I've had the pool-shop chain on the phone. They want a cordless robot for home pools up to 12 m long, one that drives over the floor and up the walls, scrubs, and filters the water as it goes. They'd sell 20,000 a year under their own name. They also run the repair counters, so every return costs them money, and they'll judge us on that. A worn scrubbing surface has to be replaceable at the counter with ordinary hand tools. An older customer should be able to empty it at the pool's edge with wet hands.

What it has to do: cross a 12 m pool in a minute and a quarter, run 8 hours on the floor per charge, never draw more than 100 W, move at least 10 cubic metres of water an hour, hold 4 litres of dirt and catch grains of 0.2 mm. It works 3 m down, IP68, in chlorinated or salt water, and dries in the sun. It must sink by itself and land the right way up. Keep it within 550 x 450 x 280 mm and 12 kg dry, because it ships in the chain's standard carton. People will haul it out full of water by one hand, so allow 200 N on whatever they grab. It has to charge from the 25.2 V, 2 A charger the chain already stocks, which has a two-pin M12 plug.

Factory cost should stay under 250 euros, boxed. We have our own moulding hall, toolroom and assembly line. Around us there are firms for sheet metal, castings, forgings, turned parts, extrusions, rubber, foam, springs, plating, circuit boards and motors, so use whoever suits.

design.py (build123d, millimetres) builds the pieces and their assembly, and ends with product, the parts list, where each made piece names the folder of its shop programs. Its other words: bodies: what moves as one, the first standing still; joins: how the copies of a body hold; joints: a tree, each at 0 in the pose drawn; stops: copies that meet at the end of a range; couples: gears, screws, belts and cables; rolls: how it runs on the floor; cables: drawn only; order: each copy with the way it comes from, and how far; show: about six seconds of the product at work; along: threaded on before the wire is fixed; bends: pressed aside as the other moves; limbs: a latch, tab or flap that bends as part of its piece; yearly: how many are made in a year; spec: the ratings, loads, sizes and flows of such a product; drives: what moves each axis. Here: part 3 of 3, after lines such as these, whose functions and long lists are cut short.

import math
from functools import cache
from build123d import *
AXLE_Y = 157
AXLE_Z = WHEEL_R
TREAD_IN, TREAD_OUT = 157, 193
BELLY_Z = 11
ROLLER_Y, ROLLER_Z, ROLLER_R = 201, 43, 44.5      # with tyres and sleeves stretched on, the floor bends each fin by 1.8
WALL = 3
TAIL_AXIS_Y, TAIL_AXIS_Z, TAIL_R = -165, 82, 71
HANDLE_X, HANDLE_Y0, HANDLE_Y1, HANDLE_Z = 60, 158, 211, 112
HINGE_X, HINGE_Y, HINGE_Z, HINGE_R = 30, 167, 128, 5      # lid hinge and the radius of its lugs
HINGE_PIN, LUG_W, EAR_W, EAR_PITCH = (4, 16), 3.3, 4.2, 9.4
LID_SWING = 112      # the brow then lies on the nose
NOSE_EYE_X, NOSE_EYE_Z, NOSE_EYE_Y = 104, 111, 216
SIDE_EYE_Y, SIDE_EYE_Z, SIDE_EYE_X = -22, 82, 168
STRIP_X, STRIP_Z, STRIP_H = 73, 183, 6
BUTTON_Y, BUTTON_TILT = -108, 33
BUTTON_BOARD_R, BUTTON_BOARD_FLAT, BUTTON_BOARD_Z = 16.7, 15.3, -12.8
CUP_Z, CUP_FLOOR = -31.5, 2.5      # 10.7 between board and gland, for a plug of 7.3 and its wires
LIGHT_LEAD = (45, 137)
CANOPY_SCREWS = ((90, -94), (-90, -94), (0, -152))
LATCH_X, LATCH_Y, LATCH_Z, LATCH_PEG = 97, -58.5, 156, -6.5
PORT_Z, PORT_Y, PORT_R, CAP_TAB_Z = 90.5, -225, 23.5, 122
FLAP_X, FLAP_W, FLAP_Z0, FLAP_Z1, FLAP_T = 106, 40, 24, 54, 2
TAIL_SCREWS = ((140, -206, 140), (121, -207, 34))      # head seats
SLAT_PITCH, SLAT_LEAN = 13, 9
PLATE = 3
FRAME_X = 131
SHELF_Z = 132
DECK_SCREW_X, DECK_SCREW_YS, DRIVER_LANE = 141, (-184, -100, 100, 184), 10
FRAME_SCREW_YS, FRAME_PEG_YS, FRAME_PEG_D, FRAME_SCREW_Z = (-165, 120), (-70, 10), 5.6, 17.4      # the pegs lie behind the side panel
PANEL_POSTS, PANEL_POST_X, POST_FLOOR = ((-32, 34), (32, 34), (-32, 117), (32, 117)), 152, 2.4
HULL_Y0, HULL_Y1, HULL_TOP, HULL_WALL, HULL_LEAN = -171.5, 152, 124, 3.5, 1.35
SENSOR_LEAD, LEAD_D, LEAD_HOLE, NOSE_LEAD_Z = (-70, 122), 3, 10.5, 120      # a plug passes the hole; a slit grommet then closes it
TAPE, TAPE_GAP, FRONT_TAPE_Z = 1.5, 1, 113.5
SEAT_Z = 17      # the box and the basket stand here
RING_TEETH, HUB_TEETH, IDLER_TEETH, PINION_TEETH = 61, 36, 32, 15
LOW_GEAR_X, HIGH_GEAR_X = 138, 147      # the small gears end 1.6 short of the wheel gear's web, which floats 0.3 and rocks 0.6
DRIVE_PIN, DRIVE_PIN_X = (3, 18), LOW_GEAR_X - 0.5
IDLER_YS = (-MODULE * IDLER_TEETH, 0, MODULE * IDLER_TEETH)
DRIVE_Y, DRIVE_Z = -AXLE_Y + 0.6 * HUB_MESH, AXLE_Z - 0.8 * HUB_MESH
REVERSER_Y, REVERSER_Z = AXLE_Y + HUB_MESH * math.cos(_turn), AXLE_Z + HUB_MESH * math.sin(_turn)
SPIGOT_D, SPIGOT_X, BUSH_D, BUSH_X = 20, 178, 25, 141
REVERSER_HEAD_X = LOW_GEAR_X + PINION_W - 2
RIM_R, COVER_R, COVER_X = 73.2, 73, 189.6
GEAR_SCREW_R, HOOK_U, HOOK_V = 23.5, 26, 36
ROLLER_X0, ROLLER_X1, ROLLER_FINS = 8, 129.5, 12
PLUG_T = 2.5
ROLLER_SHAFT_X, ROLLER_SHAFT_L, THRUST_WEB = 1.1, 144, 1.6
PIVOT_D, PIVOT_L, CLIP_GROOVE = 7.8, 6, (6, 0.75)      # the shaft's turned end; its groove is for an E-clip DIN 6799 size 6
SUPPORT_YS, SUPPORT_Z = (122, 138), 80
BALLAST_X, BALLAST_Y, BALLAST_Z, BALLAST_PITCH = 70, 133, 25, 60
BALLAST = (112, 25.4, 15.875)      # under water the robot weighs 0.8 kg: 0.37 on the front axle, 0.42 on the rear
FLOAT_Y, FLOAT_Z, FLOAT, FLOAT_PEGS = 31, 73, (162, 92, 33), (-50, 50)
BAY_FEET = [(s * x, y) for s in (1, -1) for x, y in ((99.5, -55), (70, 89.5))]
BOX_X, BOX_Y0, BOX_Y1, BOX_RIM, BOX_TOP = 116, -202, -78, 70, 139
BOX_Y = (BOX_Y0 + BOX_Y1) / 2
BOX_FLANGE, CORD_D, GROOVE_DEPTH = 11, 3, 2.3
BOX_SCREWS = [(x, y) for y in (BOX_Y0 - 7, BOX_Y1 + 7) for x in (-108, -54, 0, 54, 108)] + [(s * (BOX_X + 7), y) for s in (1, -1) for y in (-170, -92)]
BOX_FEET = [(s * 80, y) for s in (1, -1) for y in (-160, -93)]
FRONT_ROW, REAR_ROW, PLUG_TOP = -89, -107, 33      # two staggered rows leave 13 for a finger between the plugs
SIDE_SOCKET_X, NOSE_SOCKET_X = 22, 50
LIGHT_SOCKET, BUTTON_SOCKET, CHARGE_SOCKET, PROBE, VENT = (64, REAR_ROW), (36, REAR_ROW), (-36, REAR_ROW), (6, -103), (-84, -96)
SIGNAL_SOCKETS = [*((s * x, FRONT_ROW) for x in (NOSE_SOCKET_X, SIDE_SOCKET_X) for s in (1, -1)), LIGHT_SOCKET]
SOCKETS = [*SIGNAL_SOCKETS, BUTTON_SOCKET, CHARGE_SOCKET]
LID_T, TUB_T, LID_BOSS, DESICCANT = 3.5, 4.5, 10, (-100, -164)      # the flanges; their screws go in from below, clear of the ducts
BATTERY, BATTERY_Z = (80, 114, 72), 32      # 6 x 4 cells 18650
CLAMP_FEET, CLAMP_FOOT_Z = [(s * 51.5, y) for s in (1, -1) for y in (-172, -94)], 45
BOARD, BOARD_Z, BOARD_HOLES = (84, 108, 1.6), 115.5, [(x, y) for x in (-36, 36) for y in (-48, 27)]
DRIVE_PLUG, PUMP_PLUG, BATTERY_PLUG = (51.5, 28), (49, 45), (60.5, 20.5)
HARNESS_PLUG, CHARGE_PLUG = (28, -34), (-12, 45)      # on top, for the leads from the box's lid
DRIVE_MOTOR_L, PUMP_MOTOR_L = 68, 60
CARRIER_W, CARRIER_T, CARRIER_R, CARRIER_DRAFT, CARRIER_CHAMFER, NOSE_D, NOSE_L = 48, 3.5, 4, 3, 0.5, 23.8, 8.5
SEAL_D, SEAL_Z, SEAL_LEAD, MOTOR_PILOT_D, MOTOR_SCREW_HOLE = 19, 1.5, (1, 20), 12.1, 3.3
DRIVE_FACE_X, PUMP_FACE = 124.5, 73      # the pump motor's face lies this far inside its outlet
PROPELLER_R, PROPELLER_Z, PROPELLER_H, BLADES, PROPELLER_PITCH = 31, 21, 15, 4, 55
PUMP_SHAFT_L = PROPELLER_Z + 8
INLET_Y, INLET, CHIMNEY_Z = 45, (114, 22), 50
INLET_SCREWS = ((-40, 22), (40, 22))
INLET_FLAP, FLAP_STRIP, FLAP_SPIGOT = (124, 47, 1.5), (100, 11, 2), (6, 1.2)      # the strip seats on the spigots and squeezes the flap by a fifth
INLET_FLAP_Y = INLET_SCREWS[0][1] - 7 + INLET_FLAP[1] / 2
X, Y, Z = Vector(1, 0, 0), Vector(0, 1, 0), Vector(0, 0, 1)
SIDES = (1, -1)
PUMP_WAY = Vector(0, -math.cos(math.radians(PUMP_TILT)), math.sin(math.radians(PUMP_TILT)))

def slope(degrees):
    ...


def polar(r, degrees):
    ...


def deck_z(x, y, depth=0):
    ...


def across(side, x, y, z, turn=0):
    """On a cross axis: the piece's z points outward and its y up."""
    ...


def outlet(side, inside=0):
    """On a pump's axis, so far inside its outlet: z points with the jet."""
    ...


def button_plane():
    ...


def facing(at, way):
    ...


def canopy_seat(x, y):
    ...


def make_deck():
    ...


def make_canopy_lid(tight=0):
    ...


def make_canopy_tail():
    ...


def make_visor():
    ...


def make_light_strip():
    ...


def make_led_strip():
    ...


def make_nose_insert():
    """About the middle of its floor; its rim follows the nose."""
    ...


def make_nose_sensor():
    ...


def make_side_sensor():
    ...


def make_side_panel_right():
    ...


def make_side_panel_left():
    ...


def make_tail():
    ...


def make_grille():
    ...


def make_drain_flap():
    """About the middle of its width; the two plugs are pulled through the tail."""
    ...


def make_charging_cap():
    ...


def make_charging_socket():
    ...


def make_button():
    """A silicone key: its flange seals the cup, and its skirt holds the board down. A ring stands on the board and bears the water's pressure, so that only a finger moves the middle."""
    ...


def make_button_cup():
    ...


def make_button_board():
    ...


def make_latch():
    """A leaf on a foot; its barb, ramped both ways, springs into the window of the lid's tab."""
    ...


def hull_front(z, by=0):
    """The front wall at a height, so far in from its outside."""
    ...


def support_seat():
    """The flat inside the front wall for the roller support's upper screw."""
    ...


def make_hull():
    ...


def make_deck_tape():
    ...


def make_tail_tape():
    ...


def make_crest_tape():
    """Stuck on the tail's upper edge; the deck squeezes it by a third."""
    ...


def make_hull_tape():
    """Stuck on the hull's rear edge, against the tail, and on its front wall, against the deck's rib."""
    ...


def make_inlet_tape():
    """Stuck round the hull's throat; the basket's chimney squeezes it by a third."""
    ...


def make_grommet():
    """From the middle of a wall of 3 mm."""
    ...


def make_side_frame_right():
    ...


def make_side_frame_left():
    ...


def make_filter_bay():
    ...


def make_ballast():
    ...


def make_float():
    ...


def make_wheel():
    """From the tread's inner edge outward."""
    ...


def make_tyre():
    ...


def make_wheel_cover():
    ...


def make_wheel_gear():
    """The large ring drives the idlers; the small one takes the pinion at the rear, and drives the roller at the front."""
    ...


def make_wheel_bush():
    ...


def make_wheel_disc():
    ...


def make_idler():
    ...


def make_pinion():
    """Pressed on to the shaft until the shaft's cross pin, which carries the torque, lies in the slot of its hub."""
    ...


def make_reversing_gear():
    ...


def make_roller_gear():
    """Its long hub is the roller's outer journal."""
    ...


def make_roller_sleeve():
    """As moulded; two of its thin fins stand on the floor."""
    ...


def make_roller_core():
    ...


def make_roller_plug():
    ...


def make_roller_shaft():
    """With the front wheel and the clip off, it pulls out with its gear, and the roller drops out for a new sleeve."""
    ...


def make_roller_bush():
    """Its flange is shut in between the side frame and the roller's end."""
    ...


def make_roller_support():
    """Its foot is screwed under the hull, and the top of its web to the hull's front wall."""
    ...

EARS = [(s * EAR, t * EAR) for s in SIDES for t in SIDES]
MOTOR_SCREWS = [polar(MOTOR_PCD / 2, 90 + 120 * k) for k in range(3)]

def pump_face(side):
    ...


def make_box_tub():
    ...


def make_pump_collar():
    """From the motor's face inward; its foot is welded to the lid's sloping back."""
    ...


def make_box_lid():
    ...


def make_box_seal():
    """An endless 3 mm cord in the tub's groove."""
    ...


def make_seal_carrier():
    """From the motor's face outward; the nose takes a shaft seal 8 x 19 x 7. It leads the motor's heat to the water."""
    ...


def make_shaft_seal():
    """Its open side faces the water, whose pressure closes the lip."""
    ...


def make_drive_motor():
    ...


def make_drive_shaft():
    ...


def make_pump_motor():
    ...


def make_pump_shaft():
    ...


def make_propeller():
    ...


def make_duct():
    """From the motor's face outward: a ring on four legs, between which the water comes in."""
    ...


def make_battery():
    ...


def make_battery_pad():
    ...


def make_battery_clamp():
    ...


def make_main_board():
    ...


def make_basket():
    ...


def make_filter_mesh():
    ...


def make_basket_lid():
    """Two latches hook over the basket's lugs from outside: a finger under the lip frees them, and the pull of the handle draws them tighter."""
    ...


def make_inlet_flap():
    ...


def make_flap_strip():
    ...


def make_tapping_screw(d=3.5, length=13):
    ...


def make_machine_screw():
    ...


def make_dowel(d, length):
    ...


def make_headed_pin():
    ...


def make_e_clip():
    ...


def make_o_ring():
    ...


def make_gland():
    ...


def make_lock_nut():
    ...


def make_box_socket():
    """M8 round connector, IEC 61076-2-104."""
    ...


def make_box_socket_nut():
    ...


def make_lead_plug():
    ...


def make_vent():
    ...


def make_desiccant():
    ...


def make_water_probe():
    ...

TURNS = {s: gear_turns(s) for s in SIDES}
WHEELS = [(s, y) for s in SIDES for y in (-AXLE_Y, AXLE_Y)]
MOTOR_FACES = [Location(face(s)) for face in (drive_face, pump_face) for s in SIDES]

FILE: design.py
def on_wheels(x):
    return [across(s, x, y, AXLE_Z, TURNS[s][y]) for s, y in WHEELS]


def on_rollers(x):
    return [across(s, x, ROLLER_Y, ROLLER_Z, TURNS[s]["roller"]) for s in SIDES]


def on_pinions(x):
    return [across(s, x, DRIVE_Y, DRIVE_Z, TURNS[s]["pinion"]) for s in SIDES]


if __name__ == "__main__":
    screw, long_screw, short_screw, small_screw, machine_screw = make_tapping_screw(), make_tapping_screw(3.5, 25), make_tapping_screw(3.5, 9.5), make_tapping_screw(2.9, 9.5), make_machine_screw()
    wheel, tyre, cover, wheel_gear, wheel_bush, wheel_disc = make_wheel(), make_tyre(), make_wheel_cover(), make_wheel_gear(), make_wheel_bush(), make_wheel_disc()
    idler, pinion, reversing_gear, roller_gear = make_idler(), make_pinion(), make_reversing_gear(), make_roller_gear()
    sleeve, core, plug, roller_shaft, roller_bush = make_roller_sleeve(), make_roller_core(), make_roller_plug(), make_roller_shaft(), make_roller_bush()
    drive_motor, drive_shaft, pump_motor, pump_shaft, pump_collar = make_drive_motor(), make_drive_shaft(), make_pump_motor(), make_pump_shaft(), make_pump_collar()
    carrier, shaft_seal, o_ring, propeller, duct, grille = make_seal_carrier(), make_shaft_seal(), make_o_ring(), make_propeller(), make_duct(), make_grille()
    idler_pin, reverser_pin, hinge_pin, lock_nut = make_dowel(6, 24), make_headed_pin(), make_dowel(*HINGE_PIN), make_lock_nut()
    drive_pin, e_clip, hull_tape = make_dowel(*DRIVE_PIN), make_e_clip(), make_hull_tape()
    box_socket, box_socket_nut, lead_plug, grommet, deck_tape, tail_tape = make_box_socket(), make_box_socket_nut(), make_lead_plug(), make_grommet(), make_deck_tape(), make_tail_tape()
    drain_flap, nose_insert, nose_sensor, side_sensor, latch, foam, ballast = make_drain_flap(), make_nose_insert(), make_nose_sensor(), make_side_sensor(), make_latch(), make_float(), make_ballast()
    here, button, pumps = Location(), Location(button_plane()), MOTOR_FACES[2:]
    assembly = Compound(children=[
        here * make_hull(),  # Hull-1
        here * make_side_frame_right(),  # Side frame right-1
        here * make_side_frame_left(),  # Side frame left-1
        *[across(s, FRAME_X + PLATE, y, FRAME_SCREW_Z) * screw for s in SIDES for y in FRAME_SCREW_YS],  # Frame screw
        *[Pos(x, 0, 0) * deck_tape for x in (FRAME_X, -FRAME_X - PLATE)],  # Deck tape
        *[Pos(x, 0, 0) * tail_tape for x in (FRAME_X, -FRAME_X - PLATE)],  # Tail tape
        here * make_crest_tape(),  # Crest tape-1
        *[at * hull_tape for at in (Pos(0, HULL_Y0 - TAPE, BELLY_Z + 0.5), Pos(0, hull_front(FRONT_TAPE_Z), FRONT_TAPE_Z) * Rot(-HULL_LEAN, 0, 0))],  # Hull tape
        here * make_inlet_tape(),  # Inlet tape-1
        *[at * grommet for at in [*(across(s, FRAME_X + PLATE / 2, *SENSOR_LEAD) for s in SIDES), Pos(*LIGHT_LEAD, deck_z(*LIGHT_LEAD, WALL / 2))]],  # Grommet
        *[Pos(s * BALLAST_X, BALLAST_Y, BALLAST_Z) * ballast for s in SIDES],  # Ballast
        *[Pos(s * BALLAST_X + t * BALLAST_PITCH / 2, BALLAST_Y, BALLAST_Z + BALLAST[2]) * long_screw for s in SIDES for t in SIDES],  # Ballast screw
        *[across(s, FRAME_X, FLOAT_Y, FLOAT_Z, 90 - 90 * s) * foam for s in SIDES],  # Float
        here * make_filter_bay(),  # Filter bay-1
        *[facing((x, y, BELLY_Z + PLATE), -Z) * screw for x, y in BAY_FEET],  # Bay screw
        here * make_deck(),  # Deck-1
        *[facing((s * DECK_SCREW_X, y, SHELF_Z - PLATE), -Z) * screw for s in SIDES for y in DECK_SCREW_YS],  # Deck screw
        here * make_side_panel_right(),  # Side panel right-1
        here * make_side_panel_left(),  # Side panel left-1
        *[facing((s * (PANEL_POST_X - POST_FLOOR), y, z), X * -s) * short_screw for s in SIDES for y, z in PANEL_POSTS],  # Panel screw
        *[across(s, SIDE_EYE_X, SIDE_EYE_Y, SIDE_EYE_Z) * side_sensor for s in SIDES],  # Side sensor
        *[Pos(s * NOSE_EYE_X, NOSE_EYE_Y, NOSE_EYE_Z) * nose_insert for s in SIDES],  # Nose insert
        *[facing((s * NOSE_EYE_X, NOSE_EYE_Y, NOSE_EYE_Z), Y) * nose_sensor for s in SIDES],  # Nose sensor
        here * make_tail(),  # Tail-1
        *[facing((s * x, y, z), -Y) * screw for s in SIDES for x, y, z in TAIL_SCREWS],  # Tail screw
        *[Location(outlet(s)) * Rot(0, 0, -s * SLAT_LEAN) * grille for s in SIDES],  # Grille
        *[Pos(s * FLAP_X, 0, 0) * drain_flap for s in SIDES],  # Drain flap
        facing((0, PORT_Y, PORT_Z), -Y) * make_charging_socket(),  # Charging socket-1
        facing((0, PORT_Y + WALL, PORT_Z), Y) * lock_nut,  # Socket nut-1
        here * make_charging_cap(),  # Charging cap-1
        here * make_canopy_tail(),  # Canopy tail-1
        *[facing((x, y, canopy_seat(x, y) - PLATE), -Z) * screw for x, y in CANOPY_SCREWS],  # Canopy screw
        button * make_button(),  # Button-1
        button * Pos(0, 0, BUTTON_BOARD_Z) * make_button_board(),  # Button board-1
        button * make_button_cup(),  # Button cup-1
        button * facing((0, 0, CUP_Z), -Z) * make_gland(),  # Button gland-1
        button * Pos(0, 0, CUP_Z + CUP_FLOOR) * lock_nut,  # Button gland nut-1
        here * make_canopy_lid(),  # Canopy lid-1
        here * make_visor(),  # Visor-1
        here * make_light_strip(),  # Light strip-1
        here * make_led_strip(),  # LED strip-1
        *[across(s, HINGE_X - HINGE_PIN[1] / 2, HINGE_Y, HINGE_Z) * hinge_pin for s in SIDES],  # Hinge pin
        *[Pos(s * LATCH_X, LATCH_Y, LATCH_Z) * latch for s in SIDES],  # Latch
        *[Pos(s * LATCH_X, LATCH_Y, LATCH_Z + 1.6) * short_screw for s in SIDES],  # Latch screw
        *[at * wheel for at in on_wheels(TREAD_IN)],  # Wheel
        *[at * tyre for at in on_wheels(TREAD_IN)],  # Tyre
        *[at * cover for at in on_wheels(COVER_X)],  # Wheel cover
        *[at * wheel_gear for at in on_wheels(LOW_GEAR_X)],  # Wheel gear
        *[at * facing((*polar(GEAR_SCREW_R, 120 * k), 0), -Z) * screw for at in on_wheels(HIGH_GEAR_X) for k in range(3)],  # Gear screw
        *[across(s, BUSH_X, y, AXLE_Z) * wheel_bush for s, y in WHEELS],  # Wheel bush
        *[across(s, SPIGOT_X, y, AXLE_Z) * wheel_disc for s, y in WHEELS],  # Wheel disc
        *[across(s, SPIGOT_X + 2.6, y, AXLE_Z) * screw for s, y in WHEELS],  # Axle screw
        *[across(s, HIGH_GEAR_X, y, AXLE_Z, TURNS[s][y]) * idler for s in SIDES for y in IDLER_YS],  # Idler
        *[across(s, FRAME_X + PLATE, y, AXLE_Z) * idler_pin for s in SIDES for y in IDLER_YS],  # Idler pin
        *[at * pinion for at in on_pinions(LOW_GEAR_X)],  # Pinion
        *[at * facing((-DRIVE_PIN[1] / 2, 0, 0), X) * drive_pin for at in on_pinions(DRIVE_PIN_X)],  # Drive pin
        *[across(s, LOW_GEAR_X, REVERSER_Y, REVERSER_Z, TURNS[s]["reverser"]) * reversing_gear for s in SIDES],  # Reversing gear
        *[across(s, REVERSER_HEAD_X, REVERSER_Y, REVERSER_Z) * reverser_pin for s in SIDES],  # Reversing pin
        *[at * roller_gear for at in on_rollers(LOW_GEAR_X)],  # Roller gear
        *[across(s, ROLLER_X0 + PLUG_T, ROLLER_Y, ROLLER_Z) * sleeve for s in SIDES],  # Roller sleeve
        *[at * core for at in on_rollers(ROLLER_X0 + PLUG_T)],  # Roller core
        *[at * plug for at in [*on_rollers(ROLLER_X1), *(at * Rot(180, 0, 0) for at in on_rollers(ROLLER_X0))]],  # Roller plug
        *[at * roller_shaft for at in on_rollers(ROLLER_SHAFT_X)],  # Roller shaft
        *[across(s, ROLLER_SHAFT_X + PIVOT_L + 0.02, ROLLER_Y, ROLLER_Z, 90 + 90 * s) * e_clip for s in SIDES],  # Roller clip
        *[across(s, FRAME_X, ROLLER_Y, ROLLER_Z) * roller_bush for s in SIDES],  # Roller bush
        here * make_roller_support(),  # Roller support-1
        *[at * screw for at in [*(facing((0, y, SEAT_Z - PLATE), -Z) for y in SUPPORT_YS), facing((0, support_seat(), SUPPORT_Z), -Y)]],  # Support screw
        here * make_box_tub(),  # Box tub-1
        here * make_box_lid(),  # Box lid-1
        *[at * pump_collar for at in pumps],  # Pump collar
        Pos(0, BOX_Y, BOX_RIM - GROOVE_DEPTH + CORD_D / 2) * make_box_seal(),  # Box seal-1
        *[facing((x, y, BOX_RIM - TUB_T), -Z) * screw for x, y in BOX_SCREWS],  # Box screw
        *[facing((x, y, BELLY_Z + PLATE), -Z) * screw for x, y in BOX_FEET],  # Box foot screw
        *[at * drive_motor for at in MOTOR_FACES[:2]],  # Drive motor
        *[at * drive_shaft for at in on_pinions(DRIVE_FACE_X)],  # Drive shaft
        *[at * pump_motor for at in pumps],  # Pump motor
        *[at * pump_shaft for at in pumps],  # Pump shaft
        *[at * carrier for at in MOTOR_FACES],  # Seal carrier
        *[at * Pos(0, 0, SEAL_Z) * shaft_seal for at in MOTOR_FACES],  # Shaft seal
        *[at * Pos(0, 0, -0.5) * o_ring for at in MOTOR_FACES],  # Carrier O-ring
        *[at * Pos(u, v, CARRIER_T) * machine_screw for at in MOTOR_FACES for u, v in MOTOR_SCREWS],  # Motor screw
        *[at * Pos(u, v, CARRIER_T + 2.5 * (k > 1)) * screw for k, at in enumerate(MOTOR_FACES) for u, v in EARS],  # Carrier screw
        *[at * duct for at in pumps],  # Duct
        *[at * Pos(0, 0, PROPELLER_Z) * propeller for at in pumps],  # Propeller
        *[at * Pos(0, 0, PROPELLER_Z + 10.5) * machine_screw for at in pumps],  # Propeller screw
        Pos(0, BOX_Y, BATTERY_Z) * make_battery(),  # Battery-1
        Pos(0, BOX_Y, BATTERY_Z + BATTERY[2]) * make_battery_pad(),  # Battery pad-1
        here * make_battery_clamp(),  # Battery clamp-1
        *[Pos(x, y, CLAMP_FOOT_Z + 2.5) * screw for x, y in CLAMP_FEET],  # Clamp screw
        Pos(0, BOX_Y, BOARD_Z) * make_main_board(),  # Main board-1

        *[Pos(x, BOX_Y + y, BOARD_Z + BOARD[2]) * small_screw for x, y in BOARD_HOLES],  # Board screw
        *[Pos(x, y, BOX_TOP) * box_socket for x, y in SIGNAL_SOCKETS],  # Box socket
        Pos(*BUTTON_SOCKET, BOX_TOP) * box_socket,  # Box button socket-1
        Pos(*CHARGE_SOCKET, BOX_TOP) * box_socket,  # Box charge socket-1
        *[Pos(x, y, BOX_TOP - PLATE - 4) * box_socket_nut for x, y in SOCKETS],  # Box socket nut
        *[Pos(x, y, BOX_TOP) * lead_plug for x, y in SIGNAL_SOCKETS],  # Lead plug
        Pos(*BUTTON_SOCKET, BOX_TOP) * lead_plug,  # Button lead plug-1
        Pos(*CHARGE_SOCKET, BOX_TOP) * lead_plug,  # Charge lead plug-1
        Pos(*VENT, BOX_TOP) * make_vent(),  # Vent-1
        Pos(*PROBE, BOX_TOP) * make_water_probe(),  # Water probe-1
        *[Pos(x, y, BOX_TOP - PLATE - 6) * lock_nut for x, y in (PROBE, VENT)],  # Lid nut
        Pos(*DESICCANT, SEAT_Z + PLATE) * make_desiccant(),  # Desiccant-1
        here * make_basket(),  # Basket-1
        here * make_filter_mesh(),  # Filter mesh-1
        here * make_basket_lid(),  # Basket lid-1
        Pos(0, INLET_FLAP_Y, CHIMNEY_Z) * make_inlet_flap(),  # Inlet flap-1
        Pos(0, INLET_SCREWS[0][1], CHIMNEY_Z + FLAP_SPIGOT[1]) * make_flap_strip(),  # Flap strip-1
        *[Pos(x, y, CHIMNEY_Z + FLAP_SPIGOT[1] + FLAP_STRIP[2]) * screw for x, y in INLET_SCREWS],  # Flap screw
    ])


# ================================================================ the product
GREY, GLOSS, DARK, WHITE = "#2b2e35 plastic", "#0b0b0d plastic", "#1d1e21 plastic", "#e8e8e4 plastic"
STEEL = "stainless steel 316"
HANDS = (("right", 1, 1), ("left", -1, 2))      # name, side, number of its copies
# The motors are built to order, with shafts of 8 mm in 316 and leads from their end caps; their cases stay dry in the box, and their grams are estimates
DRIVE_MOTOR = "brushless geared motor 24 V 12 W, 37 mm, 51:1, 1.2 N m, with Hall encoder"
PUMP_MOTOR = "brushless motor 18 V 35 W, 37 mm, 3000 rpm, 0.11 N m, for supplies up to 25.2 V, two ball bearings, back-EMF position sensing"
CODINGS = ("3 pins, 60 V 4 A", "4 pins, 30 V 4 A", "5 pins B-coded, 30 V 3 A a pin")      # none of these plugs enters another's socket
FACE_THREADS = [{"male": False, "d": 3, "pitch": 0.5, "from": [u, v, 0], "to": [u, v, -6]} for u, v in MOTOR_SCREWS]


def thread(d, pitch, z0, z1, male=True):
    return {"male": male, "d": d, "pitch": pitch, "from": [0, 0, z0], "to": [0, 0, z1]}


def made(material, finish, *names, **more):
    return {n: {"folder": n.lower().replace(" ", "_"), "material": material, "finish": finish, **more} for n in names}


def bought(what, *names, **more):
    return {n: {"bought": what, **more} for n in names}


def some(name, *numbers):
    return [f"{name}-{k}" for k in numbers]


def run(name, first, count):
    return some(name, *range(first, first + count))


def put(copies, way, travel, **more):
    return {"put": [copies] if isinstance(copies, str) else copies, "from": list(way), "travel": travel, **more}


def group(name, first, *steps):
    return {"group": name, "steps": [{"put": [first] if isinstance(first, str) else first}, *steps]}


def cartridge(k, motor, way, *more):
    """A motor on its seal carrier."""
    return group(f"cartridge {k}", motor, put(f"Seal carrier-{k}", way, 40), put(f"Shaft seal-{k}", way, 40), put(run("Motor screw", 3 * k - 2, 3), way, 20), *more)


def hinge(name, x, y, z, axis=-X):
    return {"name": name, "type": "hinge", "on": "chassis", "moves": name, "at": [x, y, z], "axis": list(axis)}


def geared(follows, drive, teeth, driver_teeth, copy, driver):
    return {"follows": follows, "drive": drive, "ratio": -driver_teeth / teeth, "between": [copy, driver]}


bodies = {"chassis": ["Hull-1"], "canopy lid": ["Canopy lid-1", "Visor-1", "Light strip-1", "LED strip-1"],
          "basket": ["Basket-1", "Filter mesh-1", "Basket lid-1", "Inlet flap-1", "Flap strip-1", *run("Flap screw", 1, 2)]}
joints = [{**hinge("canopy lid", 0, HINGE_Y, HINGE_Z), "range": [0, LID_SWING], "holds_by": ["Latch-1", "Canopy lid-1"]},
          {"name": "basket", "type": "slide", "on": "chassis", "moves": "basket", "at": [0, INLET_Y, SEAT_Z], "axis": [0, 0, 1], "range": [0, 170], "comes_out": True, "holds_by": "hand", "after": {"canopy lid": LID_SWING}}]
# The welds are ultrasonic, and the mesh is heat-sealed; their energy directors melt away and are not drawn
# Tyres and roller sleeves are stretched on (press), and the drain flaps' plugs are pulled through their holes (snap)
joins = [["Visor-1", "Canopy lid-1", "weld"], ["Light strip-1", "Canopy lid-1", "weld"], ["LED strip-1", "Light strip-1", "glue"], ["Filter mesh-1", "Basket-1", "weld"],
         ["Basket lid-1", "Basket-1", "snap"], ["Charging cap-1", "Charging socket-1", "press"], ["Battery pad-1", "Battery-1", "glue"],
         ["Desiccant-1", "Box tub-1", "glue"], ["Button cup-1", "Canopy tail-1", "weld"], ["Grommet-3", "Deck-1", "snap"], ["Crest tape-1", "Tail-1", "glue"],
         *([copy, "Hull-1", "glue"] for copy in (*run("Hull tape", 1, 2), "Inlet tape-1"))]
couples, drives, sides, running_gear, pump_steps, tub_steps = [], [], [], [], [], []
for hand, s, n in HANDS:
    rear, front, frame, out = 2 * n - 1, 2 * n, f"Side frame {hand}-1", X * s
    idlers = run("Idler", 3 * n - 2, 3)
    for name, k, y in ((f"{hand} rear wheel", rear, -AXLE_Y), (f"{hand} front wheel", front, AXLE_Y)):
        bodies[name] = [f"{piece}-{k}" for piece in ("Wheel", "Tyre", "Wheel cover", "Wheel gear")] + run("Gear screw", 3 * k - 2, 3)
        joints.append(hinge(name, s * TREAD_IN, y, AXLE_Z))
        joins += [[f"Tyre-{k}", f"Wheel-{k}", "press"], [f"Wheel cover-{k}", f"Wheel-{k}", "snap"]]
    for k, y in enumerate(IDLER_YS):
        bodies[f"{hand} idler {k + 1}"] = [idlers[k]]
        joints.append(hinge(f"{hand} idler {k + 1}", s * HIGH_GEAR_X, y, AXLE_Z))
    bodies |= {f"{hand} pinion": [f"Drive shaft-{n}", f"Drive pin-{n}", f"Pinion-{n}"], f"{hand} reversing gear": [f"Reversing gear-{n}"],
               f"{hand} roller": [f"Roller {piece}-{n}" for piece in ("core", "sleeve", "shaft", "gear", "clip")] + some("Roller plug", n, n + 2),
               f"{hand} propeller": [f"Pump shaft-{n}", f"Propeller-{n}", f"Propeller screw-{n}"]}
    joints += [hinge(f"{hand} pinion", s * LOW_GEAR_X, DRIVE_Y, DRIVE_Z), hinge(f"{hand} reversing gear", s * LOW_GEAR_X, REVERSER_Y, REVERSER_Z),
               hinge(f"{hand} roller", s * ROLLER_X1, ROLLER_Y, ROLLER_Z), hinge(f"{hand} propeller", *pump_face(s).origin, PUMP_WAY)]
    train = [(f"{hand} rear wheel", RING_TEETH, f"Wheel gear-{rear}"), *((f"{hand} idler {k + 1}", IDLER_TEETH, idlers[k]) for k in range(3)), (f"{hand} front wheel", RING_TEETH, f"Wheel gear-{front}")]
    couples += [geared(b[0], a[0], b[1], a[1], b[2], a[2]) for a, b in zip(train, train[1:])]
    couples += [geared(f"{hand} pinion", f"{hand} rear wheel", PINION_TEETH, HUB_TEETH, f"Pinion-{n}", f"Wheel gear-{rear}"),
                geared(f"{hand} reversing gear", f"{hand} front wheel", PINION_TEETH, HUB_TEETH, f"Reversing gear-{n}", f"Wheel gear-{front}"),
                geared(f"{hand} roller", f"{hand} reversing gear", PINION_TEETH, PINION_TEETH, f"Roller gear-{n}", f"Reversing gear-{n}")]
    # 2920 rpm / 51 / 2.4 = 24 rpm: 12 m/min on a wheel of 160
    drives += [{"joint": f"{hand} rear wheel", "by": [f"Drive motor-{n}", f"Drive shaft-{n}"], "rated": 2.6, "peak": 5, "speed": 143},
               {"joint": f"{hand} propeller", "by": [f"Pump motor-{n}", f"Pump shaft-{n}"], "rated": 0.11, "peak": 0.2, "speed": 18000}]
    joins += [[copy, frame, "press"] for copy in (*run("Idler pin", 3 * n - 2, 3), f"Reversing pin-{n}", f"Float-{n}")]
    joins += [[f"Deck tape-{n}", "Deck-1", "glue"], [f"Tail tape-{n}", "Tail-1", "glue"], [f"Grommet-{n}", frame, "snap"]]
    joins += [*([copy, f"Drive shaft-{n}", "press"] for copy in (f"Pinion-{n}", f"Drive pin-{n}")), [f"Roller gear-{n}", f"Roller shaft-{n}", "press"], [f"Roller sleeve-{n}", f"Roller core-{n}", "press"],
              *([copy, f"Roller core-{n}", "glue"] for copy in some("Roller plug", n, n + 2)), *([f"Shaft seal-{k}", f"Seal carrier-{k}", "press"] for k in (n, n + 2)),
              [f"Hinge pin-{n}", "Deck-1", "press"], [f"Nose insert-{n}", "Deck-1", "weld"], [f"Nose sensor-{n}", f"Nose insert-{n}", "glue"],
              [f"Side sensor-{n}", f"Side panel {hand}-1", "glue"], [f"Grille-{n}", "Tail-1", "weld"], [f"Pump collar-{n}", "Box lid-1", "weld"], [f"Drain flap-{n}", "Tail-1", "snap"]]
    tub_steps += [put(f"Carrier O-ring-{n}", out, 20), put(f"@cartridge {n}", out, 90), put(run("Carrier screw", 4 * n - 3, 4), out, 20)]
    pump_steps += [put(f"Carrier O-ring-{n + 2}", PUMP_WAY, 30), put(f"@cartridge {n + 2}", PUMP_WAY, 90), put(f"Duct-{n}", PUMP_WAY, 60), put(run("Carrier screw", 4 * n + 5, 4), PUMP_WAY, 80),
                   put(f"Propeller-{n}", PUMP_WAY, 60), put(f"Propeller screw-{n}", PUMP_WAY, 60)]
    sides += [group(f"{hand} panel", f"Side panel {hand}-1", put(f"Side sensor-{n}", out, 25)),
              group(f"{hand} frame", frame, put(run("Idler pin", 3 * n - 2, 3), out, 25), *(put(copy, out, 20) for copy in idlers), put(f"@{hand} panel", out, 40),
                    put(run("Panel screw", 4 * n - 3, 4), -out, 40), put(f"Grommet-{n}", -out, 10), put(f"Float-{n}", -out, 25), put(f"Roller bush-{n}", -out, 20)),
              put(f"@{hand} frame", out, 50), put(run("Frame screw", 2 * n - 1, 2), out, 60)]
    running_gear += [group(f"{hand} roller", f"Roller core-{n}", put(f"Roller sleeve-{n}", out, 125), put(f"Roller plug-{n}", out, 25), put(f"Roller plug-{n + 2}", -out, 25)),
                     group(f"{hand} roller shaft", f"Roller shaft-{n}", put(f"Roller gear-{n}", out, 25)),
                     put(f"@{hand} roller", -Z, 90), put(f"@{hand} roller shaft", out, 200), put(f"Roller clip-{n}", Y, 55),
                     put(f"Pinion-{n}", out, 60), put(f"Reversing gear-{n}", out, 60), put(f"Reversing pin-{n}", out, 60), put(some("Wheel bush", rear, front), out, 60)]
    for k in (rear, front):
        running_gear += [group(f"wheel {k}", f"Wheel-{k}", put(f"Tyre-{k}", out, 45), put(f"Wheel gear-{k}", -out, 25), put(run("Gear screw", 3 * k - 2, 3), -out, 20)),
                         put(f"@wheel {k}", out, 65), put(f"Wheel disc-{k}", out, 25), put(f"Axle screw-{k}", out, 30), put(f"Wheel cover-{k}", out, 45)]

BUTTON_WAY = Vector(0, -slope(BUTTON_TILT), 1).normalized()
SOCKET_COPIES, PLUG_COPIES = [*run("Box socket", 1, 5), "Box button socket-1", "Box charge socket-1"], ["Charge lead plug-1", "Button lead plug-1", *run("Lead plug", 1, 5)[::-1]]
order = [
    *(cartridge(n, some("Drive motor", n) + some("Drive shaft", n), X * s, put(f"Drive pin-{n}", Plane(at).x_dir, 20)) for (_, s, n), at in zip(HANDS, on_pinions(DRIVE_PIN_X))),
    *(cartridge(n + 2, some("Pump motor", n) + some("Pump shaft", n), PUMP_WAY) for _, s, n in HANDS),
    group("box lid", "Box lid-1", put(run("Pump collar", 1, 2), PUMP_WAY, 15), put([*SOCKET_COPIES, "Vent-1", "Water probe-1"], Z, 15),
          put([*run("Box socket nut", 1, 7), *run("Lid nut", 1, 2)], -Z, 70), *pump_steps),
    # The lid is held 90 above the tub while its four leads (two pumps, harness, charger) are plugged into the board
    group("box", "Box tub-1", put("Desiccant-1", Z, 60), put("Battery-1", Z, 50), put("Battery pad-1", Z, 10), put("Battery clamp-1", Z, 70), put(run("Clamp screw", 1, 4), Z, 80), put("Main board-1", Z, 15),
          put(run("Board screw", 1, 4), Z, 15), *tub_steps, put("Box seal-1", Z, 60), put("@box lid", Z, 90), put(run("Box screw", 1, 14), -Z, 70)),
    group("button cup", "Button cup-1", put("Button gland-1", -BUTTON_WAY, 15), put("Button gland nut-1", BUTTON_WAY, 25), put("Button board-1", BUTTON_WAY, 15), put("Button-1", BUTTON_WAY, 15)),
    group("canopy tail", "Canopy tail-1", put("@button cup", -BUTTON_WAY, 50)),
    group("deck", "Deck-1", put(run("Nose insert", 1, 2), Y, 30), put(run("Nose sensor", 1, 2), Y, 35), put("@canopy tail", Z, 40), put(run("Canopy screw", 1, 3), -Z, 30),
          put("Grommet-3", Z, 10), put(run("Latch", 1, 2), Z, 90), put(run("Latch screw", 1, 2), Z, 90), put(run("Deck tape", 1, 2), -Z, 15)),
    group("tail", "Tail-1", put(run("Grille", 1, 2), -Y, 20), put("Charging socket-1", -Y, 25), put("Socket nut-1", Y, 20), put("Charging cap-1", -Y, 20), put(run("Tail tape", 1, 2), Y, 15),
          put("Crest tape-1", Z, 45)),
    group("canopy lid", "Canopy lid-1", put("Light strip-1", Y, 40), put("LED strip-1", -Y, 60), put("Visor-1", Y, 70)),
    group("basket", "Basket-1", put("Filter mesh-1", Z, 180), put("Inlet flap-1", Z, 150), put("Flap strip-1", Z, 150), put(run("Flap screw", 1, 2), Z, 160), put("Basket lid-1", Z, 30)),
    {"put": ["Hull-1"]}, put("Hull tape-1", -Y, 10), put("Hull tape-2", Y, 10), put("Inlet tape-1", Z, 20), put(run("Ballast", 1, 2), Z, 110), put(run("Ballast screw", 1, 4), Z, 110),
    put("Roller support-1", Y, 60), put(run("Support screw", 1, 2), -Z, 20), put("Support screw-3", -Y, 40),
    put("@box", Z, 30), put(run("Box foot screw", 1, 4), -Z, 20), *sides, put("Filter bay-1", Z, 160), put(run("Bay screw", 1, 4), -Z, 20),
    put("@deck", Z, 110), put(run("Deck screw", 1, 8), -Z, 135), *running_gear,
    put("@tail", -Y, 80), put(run("Tail screw", 1, 4), -Y, 40), put(run("Drain flap", 1, 2), -Y, 25),
    *({"put": [copy], "path": [[0, 0, 7.5], [0, 90, 0], [0, 0, 110]]} for copy in PLUG_COPIES), put("@basket", Z, 235), put("@canopy lid", Z, 130),
    *({"put": [f"Hinge pin-{n}"], "path": [[-s * 17, 0, 0], [0, 25, 0], [0, 0, 130]]} for _, s, n in HANDS)]


def cable(d, finish, *points, lid_from=99):
    """A cable round corners, bent to 3.3 diameters; from the corner lid_from on it lies in the canopy lid."""
    p = [Vector(q) for q in points]
    ways = [(b - a).normalized() for a, b in zip(p, p[1:])]
    through = [(0, p[0], ways[0])]
    for k, (a, b) in enumerate(zip(ways, ways[1:]), 1):
        tangent = 3.3 * d * slope(a.get_angle(b) / 2)
        through += [(k, p[k] - a * tangent, a), (k, p[k] + b * tangent, b)]
    through.append((len(ways), p[-1], ways[-1]))
    return {"d": d, "finish": finish, "through": [["canopy lid" if k >= lid_from else "chassis", [round(v, 2) for v in at], [round(v, 3) for v in way]] for k, at, way in through]}


def under_board(plug, side=1):
    return Vector(side * plug[0], BOX_Y + plug[1], BOARD_Z)


def on_board(plug):
    return Vector(plug[0], BOX_Y + plug[1], BOARD_Z + BOARD[2])


def service_loop(d, plug, socket, *corners):
    """From a plug on top of the board, round corners (x, y) just under the lid's ribs, to the back of a socket."""
    start, (x, y), low = on_board(plug), socket, SOCKET_BACK - 3.4 * d - 1
    return cable(d, LEAD, start, at_height(start, LOOP_Z), *((u, v, LOOP_Z) for u, v in corners), (x, y - 11, low), (x, y, low), (x, y, SOCKET_BACK))


def link(a, b):
    """The lid's harness, from the back of one socket to the next."""
    return cable(1, LEAD, *((*at, z) for at, z in ((a, SOCKET_BACK), (a, SOCKET_BACK - 4), (b, SOCKET_BACK - 4), (b, SOCKET_BACK))))


def lead(x, y, *points, **more):
    """From a plug on the box upward, and on to where it is potted in."""
    return cable(LEAD_D, LEAD, (x, y, BOX_TOP + PLUG_TOP), (x, y, ARCH_Z), *points, **more)


def at_height(point, z):
    return point.X, point.Y, z


# Rails
#   VBAT 21.6 V (25.2 V full), 5.6 A with all motors at their rating, which the controller holds to 100 W: the battery, through its own protection board, plug J1, fuse F1 (7 A) and the reverse-polarity switch; it feeds the four bridges
#   +5V 0.6 A: step-down converter on VBAT; Hall encoders, range sensors, light strip
#   +3V3 0.4 A: regulator on +5V; controller with Wi-Fi, inertial sensor, button
#   CHARGE 25.2 V 2 A: the charging socket, plug J2, fuse F2 (3 A) and a low-leakage blocking diode with a bleed resistor; the controller senses it and keeps the bridges off
# Loads and inputs, each with one sheathed cable
#   Drive motors (0.7 A; a shunt and comparator cut each bridge at 1.5 A) and their Hall encoders: three-phase bridges U4 and U5, plugs J3 and J4, 8 cores
#   Pump motors (2.4 A at 18 V, 3.3 A peak): sensorless drivers U6 and U7, plugs J5 and J6, 3 cores
#   Nose and side sensors: controller inputs, 3 cores each
#   Light strip: controller output, 3 cores, with a loop at the lid's hinge
#   Button (start and stop: it puts the bridges to sleep): controller input, 3 cores
#   Water probe (stops the motors out of the water): controller input, 2 cores
# Sensors, light, button and probe reach the board by one flat harness of 12 wires in the box's lid, plug J7. It and the charger's pair have loops of 170, the pumps' leads of 105
# Each lead outside the box ends in a sealed M8 plug, which a hand reaches when the lid is open and the basket out. They are coded by voltage: 3 pins for 5 V, 4 for the button, 5 for the charger
LEAD, TRAY_Z, ARCH_Z, LANE_Y = "black rubber", FLOAT_Z + FLOAT[1] / 2 + 5, BOX_TOP + PLUG_TOP + 11, SENSOR_LEAD[0]
SOCKET_BACK, LOOP_Z = BOX_TOP - 9, BOX_TOP - 9.5
button_at = lambda depth: button_plane().from_local_coords((0, 0, depth))
right_nose, left_nose, right_side, left_side = SIGNAL_SOCKETS[:4]
cables = [cable(3.6, "red rubber", (BATTERY[0] / 2, BOX_Y + BATTERY_PLUG[1], 80), at_height(under_board(BATTERY_PLUG), 80), under_board(BATTERY_PLUG)),
          service_loop(1, HARNESS_PLUG, BUTTON_SOCKET, (4, -174), (4, -158), (42, -158), (42, -144), (18, -144), (18, -130), (36, -130)),
          service_loop(1.6, CHARGE_PLUG, CHARGE_SOCKET, (-20, -172), (-36, -172), (-36, -135)),
          *(link(a, b) for a, b in ((BUTTON_SOCKET, LIGHT_SOCKET), (BUTTON_SOCKET, PROBE), (BUTTON_SOCKET, right_nose), (right_nose, right_side), (right_side, left_side), (left_side, left_nose))),
          lead(*CHARGE_SOCKET, (-56, -111, ARCH_Z), (-56, -111, 145), (-40, -140, 145), (-40, -204, 145), (-40, -204, PORT_Z), (0, -204, PORT_Z), (0, PORT_Y + 11, PORT_Z)),
          lead(*BUTTON_SOCKET, (36, LANE_Y - 4.5, ARCH_Z), (36, LANE_Y - 4.5, 148), (10, LANE_Y - 4.5, 148), button_at(CUP_Z - 31), button_at(BUTTON_BOARD_Z)),
          # Between the deck's grommet and the strip it lies free, 160 long, of which the open lid takes 145; the loop is drawn at rest
          lead(*LIGHT_SOCKET, (68, LANE_Y - 4.5, ARCH_Z), (68, LANE_Y - 4.5, 134), (104, LANE_Y - 4.5, 134), (104, -55, 134), (104, -30, TRAY_Z), (104, 100, TRAY_Z), (85, LIGHT_LEAD[1], TRAY_Z - 3),
               (*LIGHT_LEAD, TRAY_Z - 3), (*LIGHT_LEAD, 149), (-40, 135, 146), (-40, 120, 165), (-10, 120, STRIP_Z + 1), (-10, 143.5, STRIP_Z + 1), lid_from=12)]
for s in SIDES:
    drive, pump = under_board(DRIVE_PLUG, s), under_board(PUMP_PLUG, s)
    drive_cap, pump_cap = Vector(s * (DRIVE_FACE_X - DRIVE_MOTOR_L), DRIVE_Y, DRIVE_Z), pump_face(s).from_local_coords((0, -12, -PUMP_MOTOR_L))
    bend = drive_cap - X * s * 11.5
    cables += [cable(3.4, LEAD, drive, at_height(drive, 82), at_height(bend, 62), bend, drive_cap),
               cable(2.8, LEAD, pump, at_height(pump, 54), (s * 70, pump.Y + 2, 54), pump_cap - PUMP_WAY * 10, pump_cap),
               lead(s * NOSE_SOCKET_X, FRONT_ROW, (s * 58, LANE_Y, ARCH_Z), (s * 58, LANE_Y, TRAY_Z + 4), (s * 110, LANE_Y, TRAY_Z + 4), (s * 110, 115, TRAY_Z + 4),
                    (s * NOSE_EYE_X, 138, NOSE_LEAD_Z), (s * NOSE_EYE_X, 172, NOSE_LEAD_Z), (s * NOSE_EYE_X, 190, NOSE_EYE_Z), (s * NOSE_EYE_X, NOSE_EYE_Y - 13, NOSE_EYE_Z)),
               lead(s * SIDE_SOCKET_X, FRONT_ROW, (s * 30, LANE_Y, ARCH_Z), (s * 30, *SENSOR_LEAD), (s * 159, *SENSOR_LEAD), (s * 159.8, SIDE_EYE_Y - 5, SIDE_EYE_Z + 8.5))]

FLAP_ROOT = (TAIL_AXIS_Y - math.sqrt((TAIL_R - FLAP_T / 2) ** 2 - (TAIL_AXIS_Z - FLAP_Z1 + 9) ** 2), FLAP_Z1 - 9)
INLET_ROOT = 16 - INLET_FLAP[1] / 2
product = {
    "name": "Cordless pool cleaning robot",
    "yearly": 20000,
    "pieces": {
        **made("ASA", GREY, "Deck", "Tail", "Side panel right", "Side panel left", "Grille", "Wheel cover"),
        **made("ASA", DARK, "Nose insert"),
        **made("PC", GLOSS, "Canopy lid", "Canopy tail", "Visor", "Button cup"),
        **made("PC", "#d8262c plastic", "Light strip"),
        **made("ABS", DARK, "Hull", "Filter bay", "Duct", "Roller core", "Roller plug", "Battery clamp"),
        **made("PC-ABS", "#5a5e66 plastic", "Box tub", "Box lid", "Pump collar"),
        **made("PP-GF30", DARK, "Side frame right", "Side frame left", "Wheel", "Propeller"),
        **made("aluminium 6061-T6", "black anodised aluminium", "Seal carrier"),
        **made("acetal (POM)", DARK, "Wheel gear", "Roller support"),
        **made("acetal (POM)", WHITE, "Idler", "Pinion", "Reversing gear", "Roller gear", "Wheel bush", "Wheel disc"),
        **made("HDPE", WHITE, "Roller bush"),
        **made("acetal (POM)", WHITE, "Latch", flexible=True),
        **made("TPU", "#33363f rubber", "Tyre"),
        **made("rubber EPDM", "#2a2a2c rubber", "Roller sleeve"),
        **made("silicone", "#33353b rubber", "Drain flap", "Charging cap", "Inlet flap"),
        **made("silicone", "#1a1a1c rubber", "Button"),
        **made("PP", WHITE, "Basket", "Basket lid", "Flap strip"),
        **made("foam", "#c9cdd2 plastic", "Float", "Battery pad"),
        **made(STEEL, "stainless steel", "Roller shaft", "Ballast"),
        **made("FR4", "green", "Main board", "Button board"),
        **bought("TAPPING 3.5x13", "Frame screw", "Deck screw", "Bay screw", "Canopy screw", "Gear screw", "Axle screw", "Support screw", "Box screw", "Box foot screw",
                 "Carrier screw", "Clamp screw", "Flap screw", material=STEEL, finish="stainless steel"),
        **bought("TAPPING 3.5x13", "Tail screw", material=STEEL, finish="blackened steel"),
        **bought("TAPPING 3.5x9.5", "Panel screw", "Latch screw", material=STEEL, finish="stainless steel"),
        **bought("TAPPING 3.5x25", "Ballast screw", material=STEEL, finish="stainless steel"),
        **bought("TAPPING 2.9x9.5", "Board screw", material=STEEL, finish="stainless steel"),
        **bought("screw M3x8, pan head, with locking patch", "Propeller screw", material=STEEL, finish="stainless steel", threads=[thread(3, 0.5, 0, -8)]),
        **bought("sealing screw M3x8, pan head with O-ring and locking patch", "Motor screw", material=STEEL, finish="stainless steel", threads=[thread(3, 0.5, 0, -8)]),
        # The pins' grooves and knurls, which bite into the plastic, are not drawn
        **bought("grooved pin ISO 8745 6x24", "Idler pin", material=STEEL, finish="stainless steel"),
        **bought("flat-head pin 6x12, knurled at its tip", "Reversing pin", material=STEEL, finish="stainless steel"),
        **bought("grooved pin ISO 8745 4x16", "Hinge pin", material=STEEL, finish="stainless steel"),
        **bought("grooved pin ISO 8742 3x18", "Drive pin", material=STEEL, finish="stainless steel"),
        **bought("DIN6799 6", "Roller clip", material=STEEL, finish="stainless steel"),
        **bought("GLAND M12", "Button gland", material="PA6", finish=DARK),      # IP68; its sealing ring and insert are not drawn
        **bought("ISO4035 M12x1.5", "Lid nut", "Button gland nut", "Socket nut", material="PA6", finish=DARK),      # plastic lock nuts as sold with glands
        # The O-rings and contacts that come with sockets, plugs, vent and probe are not drawn
        **{name: {"bought": f"panel socket M8, {coding}, IP68 with O-ring, with leads", "material": STEEL, "finish": "stainless steel", "grams": 5, "threads": [thread(8, 1, 0, -9), thread(8, 1, 9, 2, False)]}
           for name, coding in zip(("Box socket", "Box button socket", "Box charge socket"), CODINGS)},
        **{name: {"bought": f"moulded cable plug M8, {coding}, IP68", "material": "PBT-GF30", "finish": DARK, "grams": 5, "threads": [thread(8, 1, 9.5, 2)]}
           for name, coding in zip(("Lead plug", "Button lead plug", "Charge lead plug"), CODINGS)},
        **bought("panel nut M8 x 1, 11 across flats", "Box socket nut", material=STEEL, finish="stainless steel", threads=[thread(8, 1, 0, 4, False)]),
        **bought("slit grommet 3 x 10.5 x 3", "Grommet", material="rubber EPDM", finish="black rubber"),
        **bought("closed-cell EPDM foam tape 3 x 1.5, self-adhesive", "Deck tape", "Tail tape", "Crest tape", "Hull tape", "Inlet tape", material="foam", finish="black rubber"),
        **bought("ORING 40x2", "Carrier O-ring", material="rubber EPDM"),
        **bought("endless O-ring cord 3 mm, 700 long", "Box seal", material="silicone", finish="#b5482f rubber", grams=6),
        **bought("radial shaft seal 8x19x7, twin lip, stainless spring", "Shaft seal", material="rubber NBR", finish="black rubber", grams=3),
        **bought(DRIVE_MOTOR, "Drive motor", finish="zinc steel", grams=340, threads=FACE_THREADS),
        **bought(DRIVE_MOTOR, "Drive shaft", material=STEEL, finish="stainless steel", grams=16),
        **bought(PUMP_MOTOR, "Pump motor", finish="zinc steel", grams=280, threads=FACE_THREADS),
        **bought(PUMP_MOTOR, "Pump shaft", material=STEEL, finish="stainless steel", grams=18, threads=[thread(3, 0.5, PUMP_SHAFT_L, PUMP_SHAFT_L - 8, False)]),
        **bought("lithium-ion battery pack 21.6 V 10.4 Ah, 6S4P 18650, 25.2 V full, with protection board and thermistor", "Battery", finish="#2563b0 plastic", grams=1300),
        **bought("charging socket M12, 2 pins, 25.2 V 3 A, potted, IP68 with O-ring", "Charging socket", material="PBT-GF30", finish=DARK, grams=6, threads=[thread(12, 1.5, 0, -11)]),
        **bought("one-way relief vent M12, shut below 0.2 bar, IP68, also the leak test port", "Vent", material="PA6", finish=DARK, grams=3, threads=[thread(12, 1.5, 0, -9)]),
        **bought("water sensor M12, two 316 electrodes, IP68 with O-ring", "Water probe", material="PBT-GF30", finish=DARK, grams=5, threads=[thread(12, 1.5, 0, -9)]),
        **bought("ultrasonic range sensor 16 mm, 5 V, potted IP68", "Nose sensor", material="PBT-GF30", finish=GLOSS, grams=8),
        **bought("infrared wall sensor 20 x 17, 5 V, potted IP68", "Side sensor", material="PC", finish=GLOSS, grams=6),
        **bought("flexible LED strip 5 V 0.6 W, potted IP68", "LED strip", material="PVC", finish="clear", grams=3),
        **bought("silica gel canister 18 x 40, self-adhesive", "Desiccant", material="PC", finish=WHITE, grams=10),
        **bought("filter mesh sleeve, 150 micron", "Filter mesh", material="PP", finish="#cfd2d4 plastic", grams=12)},
    "bodies": bodies,
    "joins": joins,
    "joints": joints,
    "stops": [{"joint": "canopy lid", "at": 0, "between": ["Canopy lid-1", "Deck-1"]}, {"joint": "canopy lid", "at": LID_SWING, "between": ["Canopy lid-1", "Deck-1"]},
              {"joint": "basket", "at": 0, "between": ["Basket-1", "Hull-1"]}],
    "couples": couples,
    "drives": drives,
    "bends": [[f"Latch-{n}", "Canopy lid-1"] for n in (1, 2)],
    "limbs": [*({"name": f"{hand} drain flap", "of": f"Drain flap-{n}", "box": [[-FLAP_W, -240, FLAP_Z0 - 1], [FLAP_W, -195, FLAP_ROOT[1]]], "at": [s * FLAP_X, *FLAP_ROOT], "axis": [-1, 0, 0], "range": [0, 60]}
                for hand, s, n in HANDS),
              {"name": "inlet flap", "of": "Inlet flap-1", "box": [[-70, INLET_ROOT, -1], [70, 30, 3]], "at": [0, INLET_FLAP_Y + INLET_ROOT, CHIMNEY_Z + INLET_FLAP[2] / 2], "axis": [1, 0, 0], "range": [0, 60]}],
    # The fins of the rollers reach the floor and scrub it; the wheels carry the robot
    "rolls": {"along": [0, 1, 0], "wheels": [[f"{hand} {end} wheel", f"Tyre-{2 * n - 1 + k}"] for hand, _, n in HANDS for k, end in enumerate(("rear", "front"))]},
    "cables": cables,
    "order": order,
    "show": [{"light": True, "move": {"inlet flap": 45}, "seconds": 0.3},
             {"move": {"roll": 400, "right propeller": 2160, "left propeller": 2160}, "seconds": 2.4, "steady": True},
             {"move": {"inlet flap": 0, "right drain flap": 35, "left drain flap": 35}, "seconds": 0.4},
             {"move": {"canopy lid": LID_SWING, "right drain flap": 0, "left drain flap": 0}, "seconds": 0.9}, {"move": {"basket": 160}, "seconds": 0.9}, {"move": {"basket": 0}, "seconds": 0.8}, {"move": {"canopy lid": 0}, "seconds": 0.8}],
    "spec": {"size": [392, 482, 249], "grams": 10500, "volts": 25.2, "watts": 100, "run_hours": 8, "ip": 68, "depth_m": 3, "use": "wet, outdoor",
             "loads": [{"on": "Deck-1", "newtons": 200, "way": [0, 0, 1], "at": [0, HANDLE_Y1 + 1, HANDLE_Z]}, {"in": "Box tub-1", "bar": 0.3}],      # lifted full of water; 3 m deep
             "flows": [{"of": "water", "bar": 0.05, "in": [0, INLET_Y, SEAT_Z], "out": list(outlet(s, 6).from_local_coords((0, SLAT_PITCH / 2, 0))), "open": {"inlet flap": 60}, "bore": 8} for s in SIDES]},
}
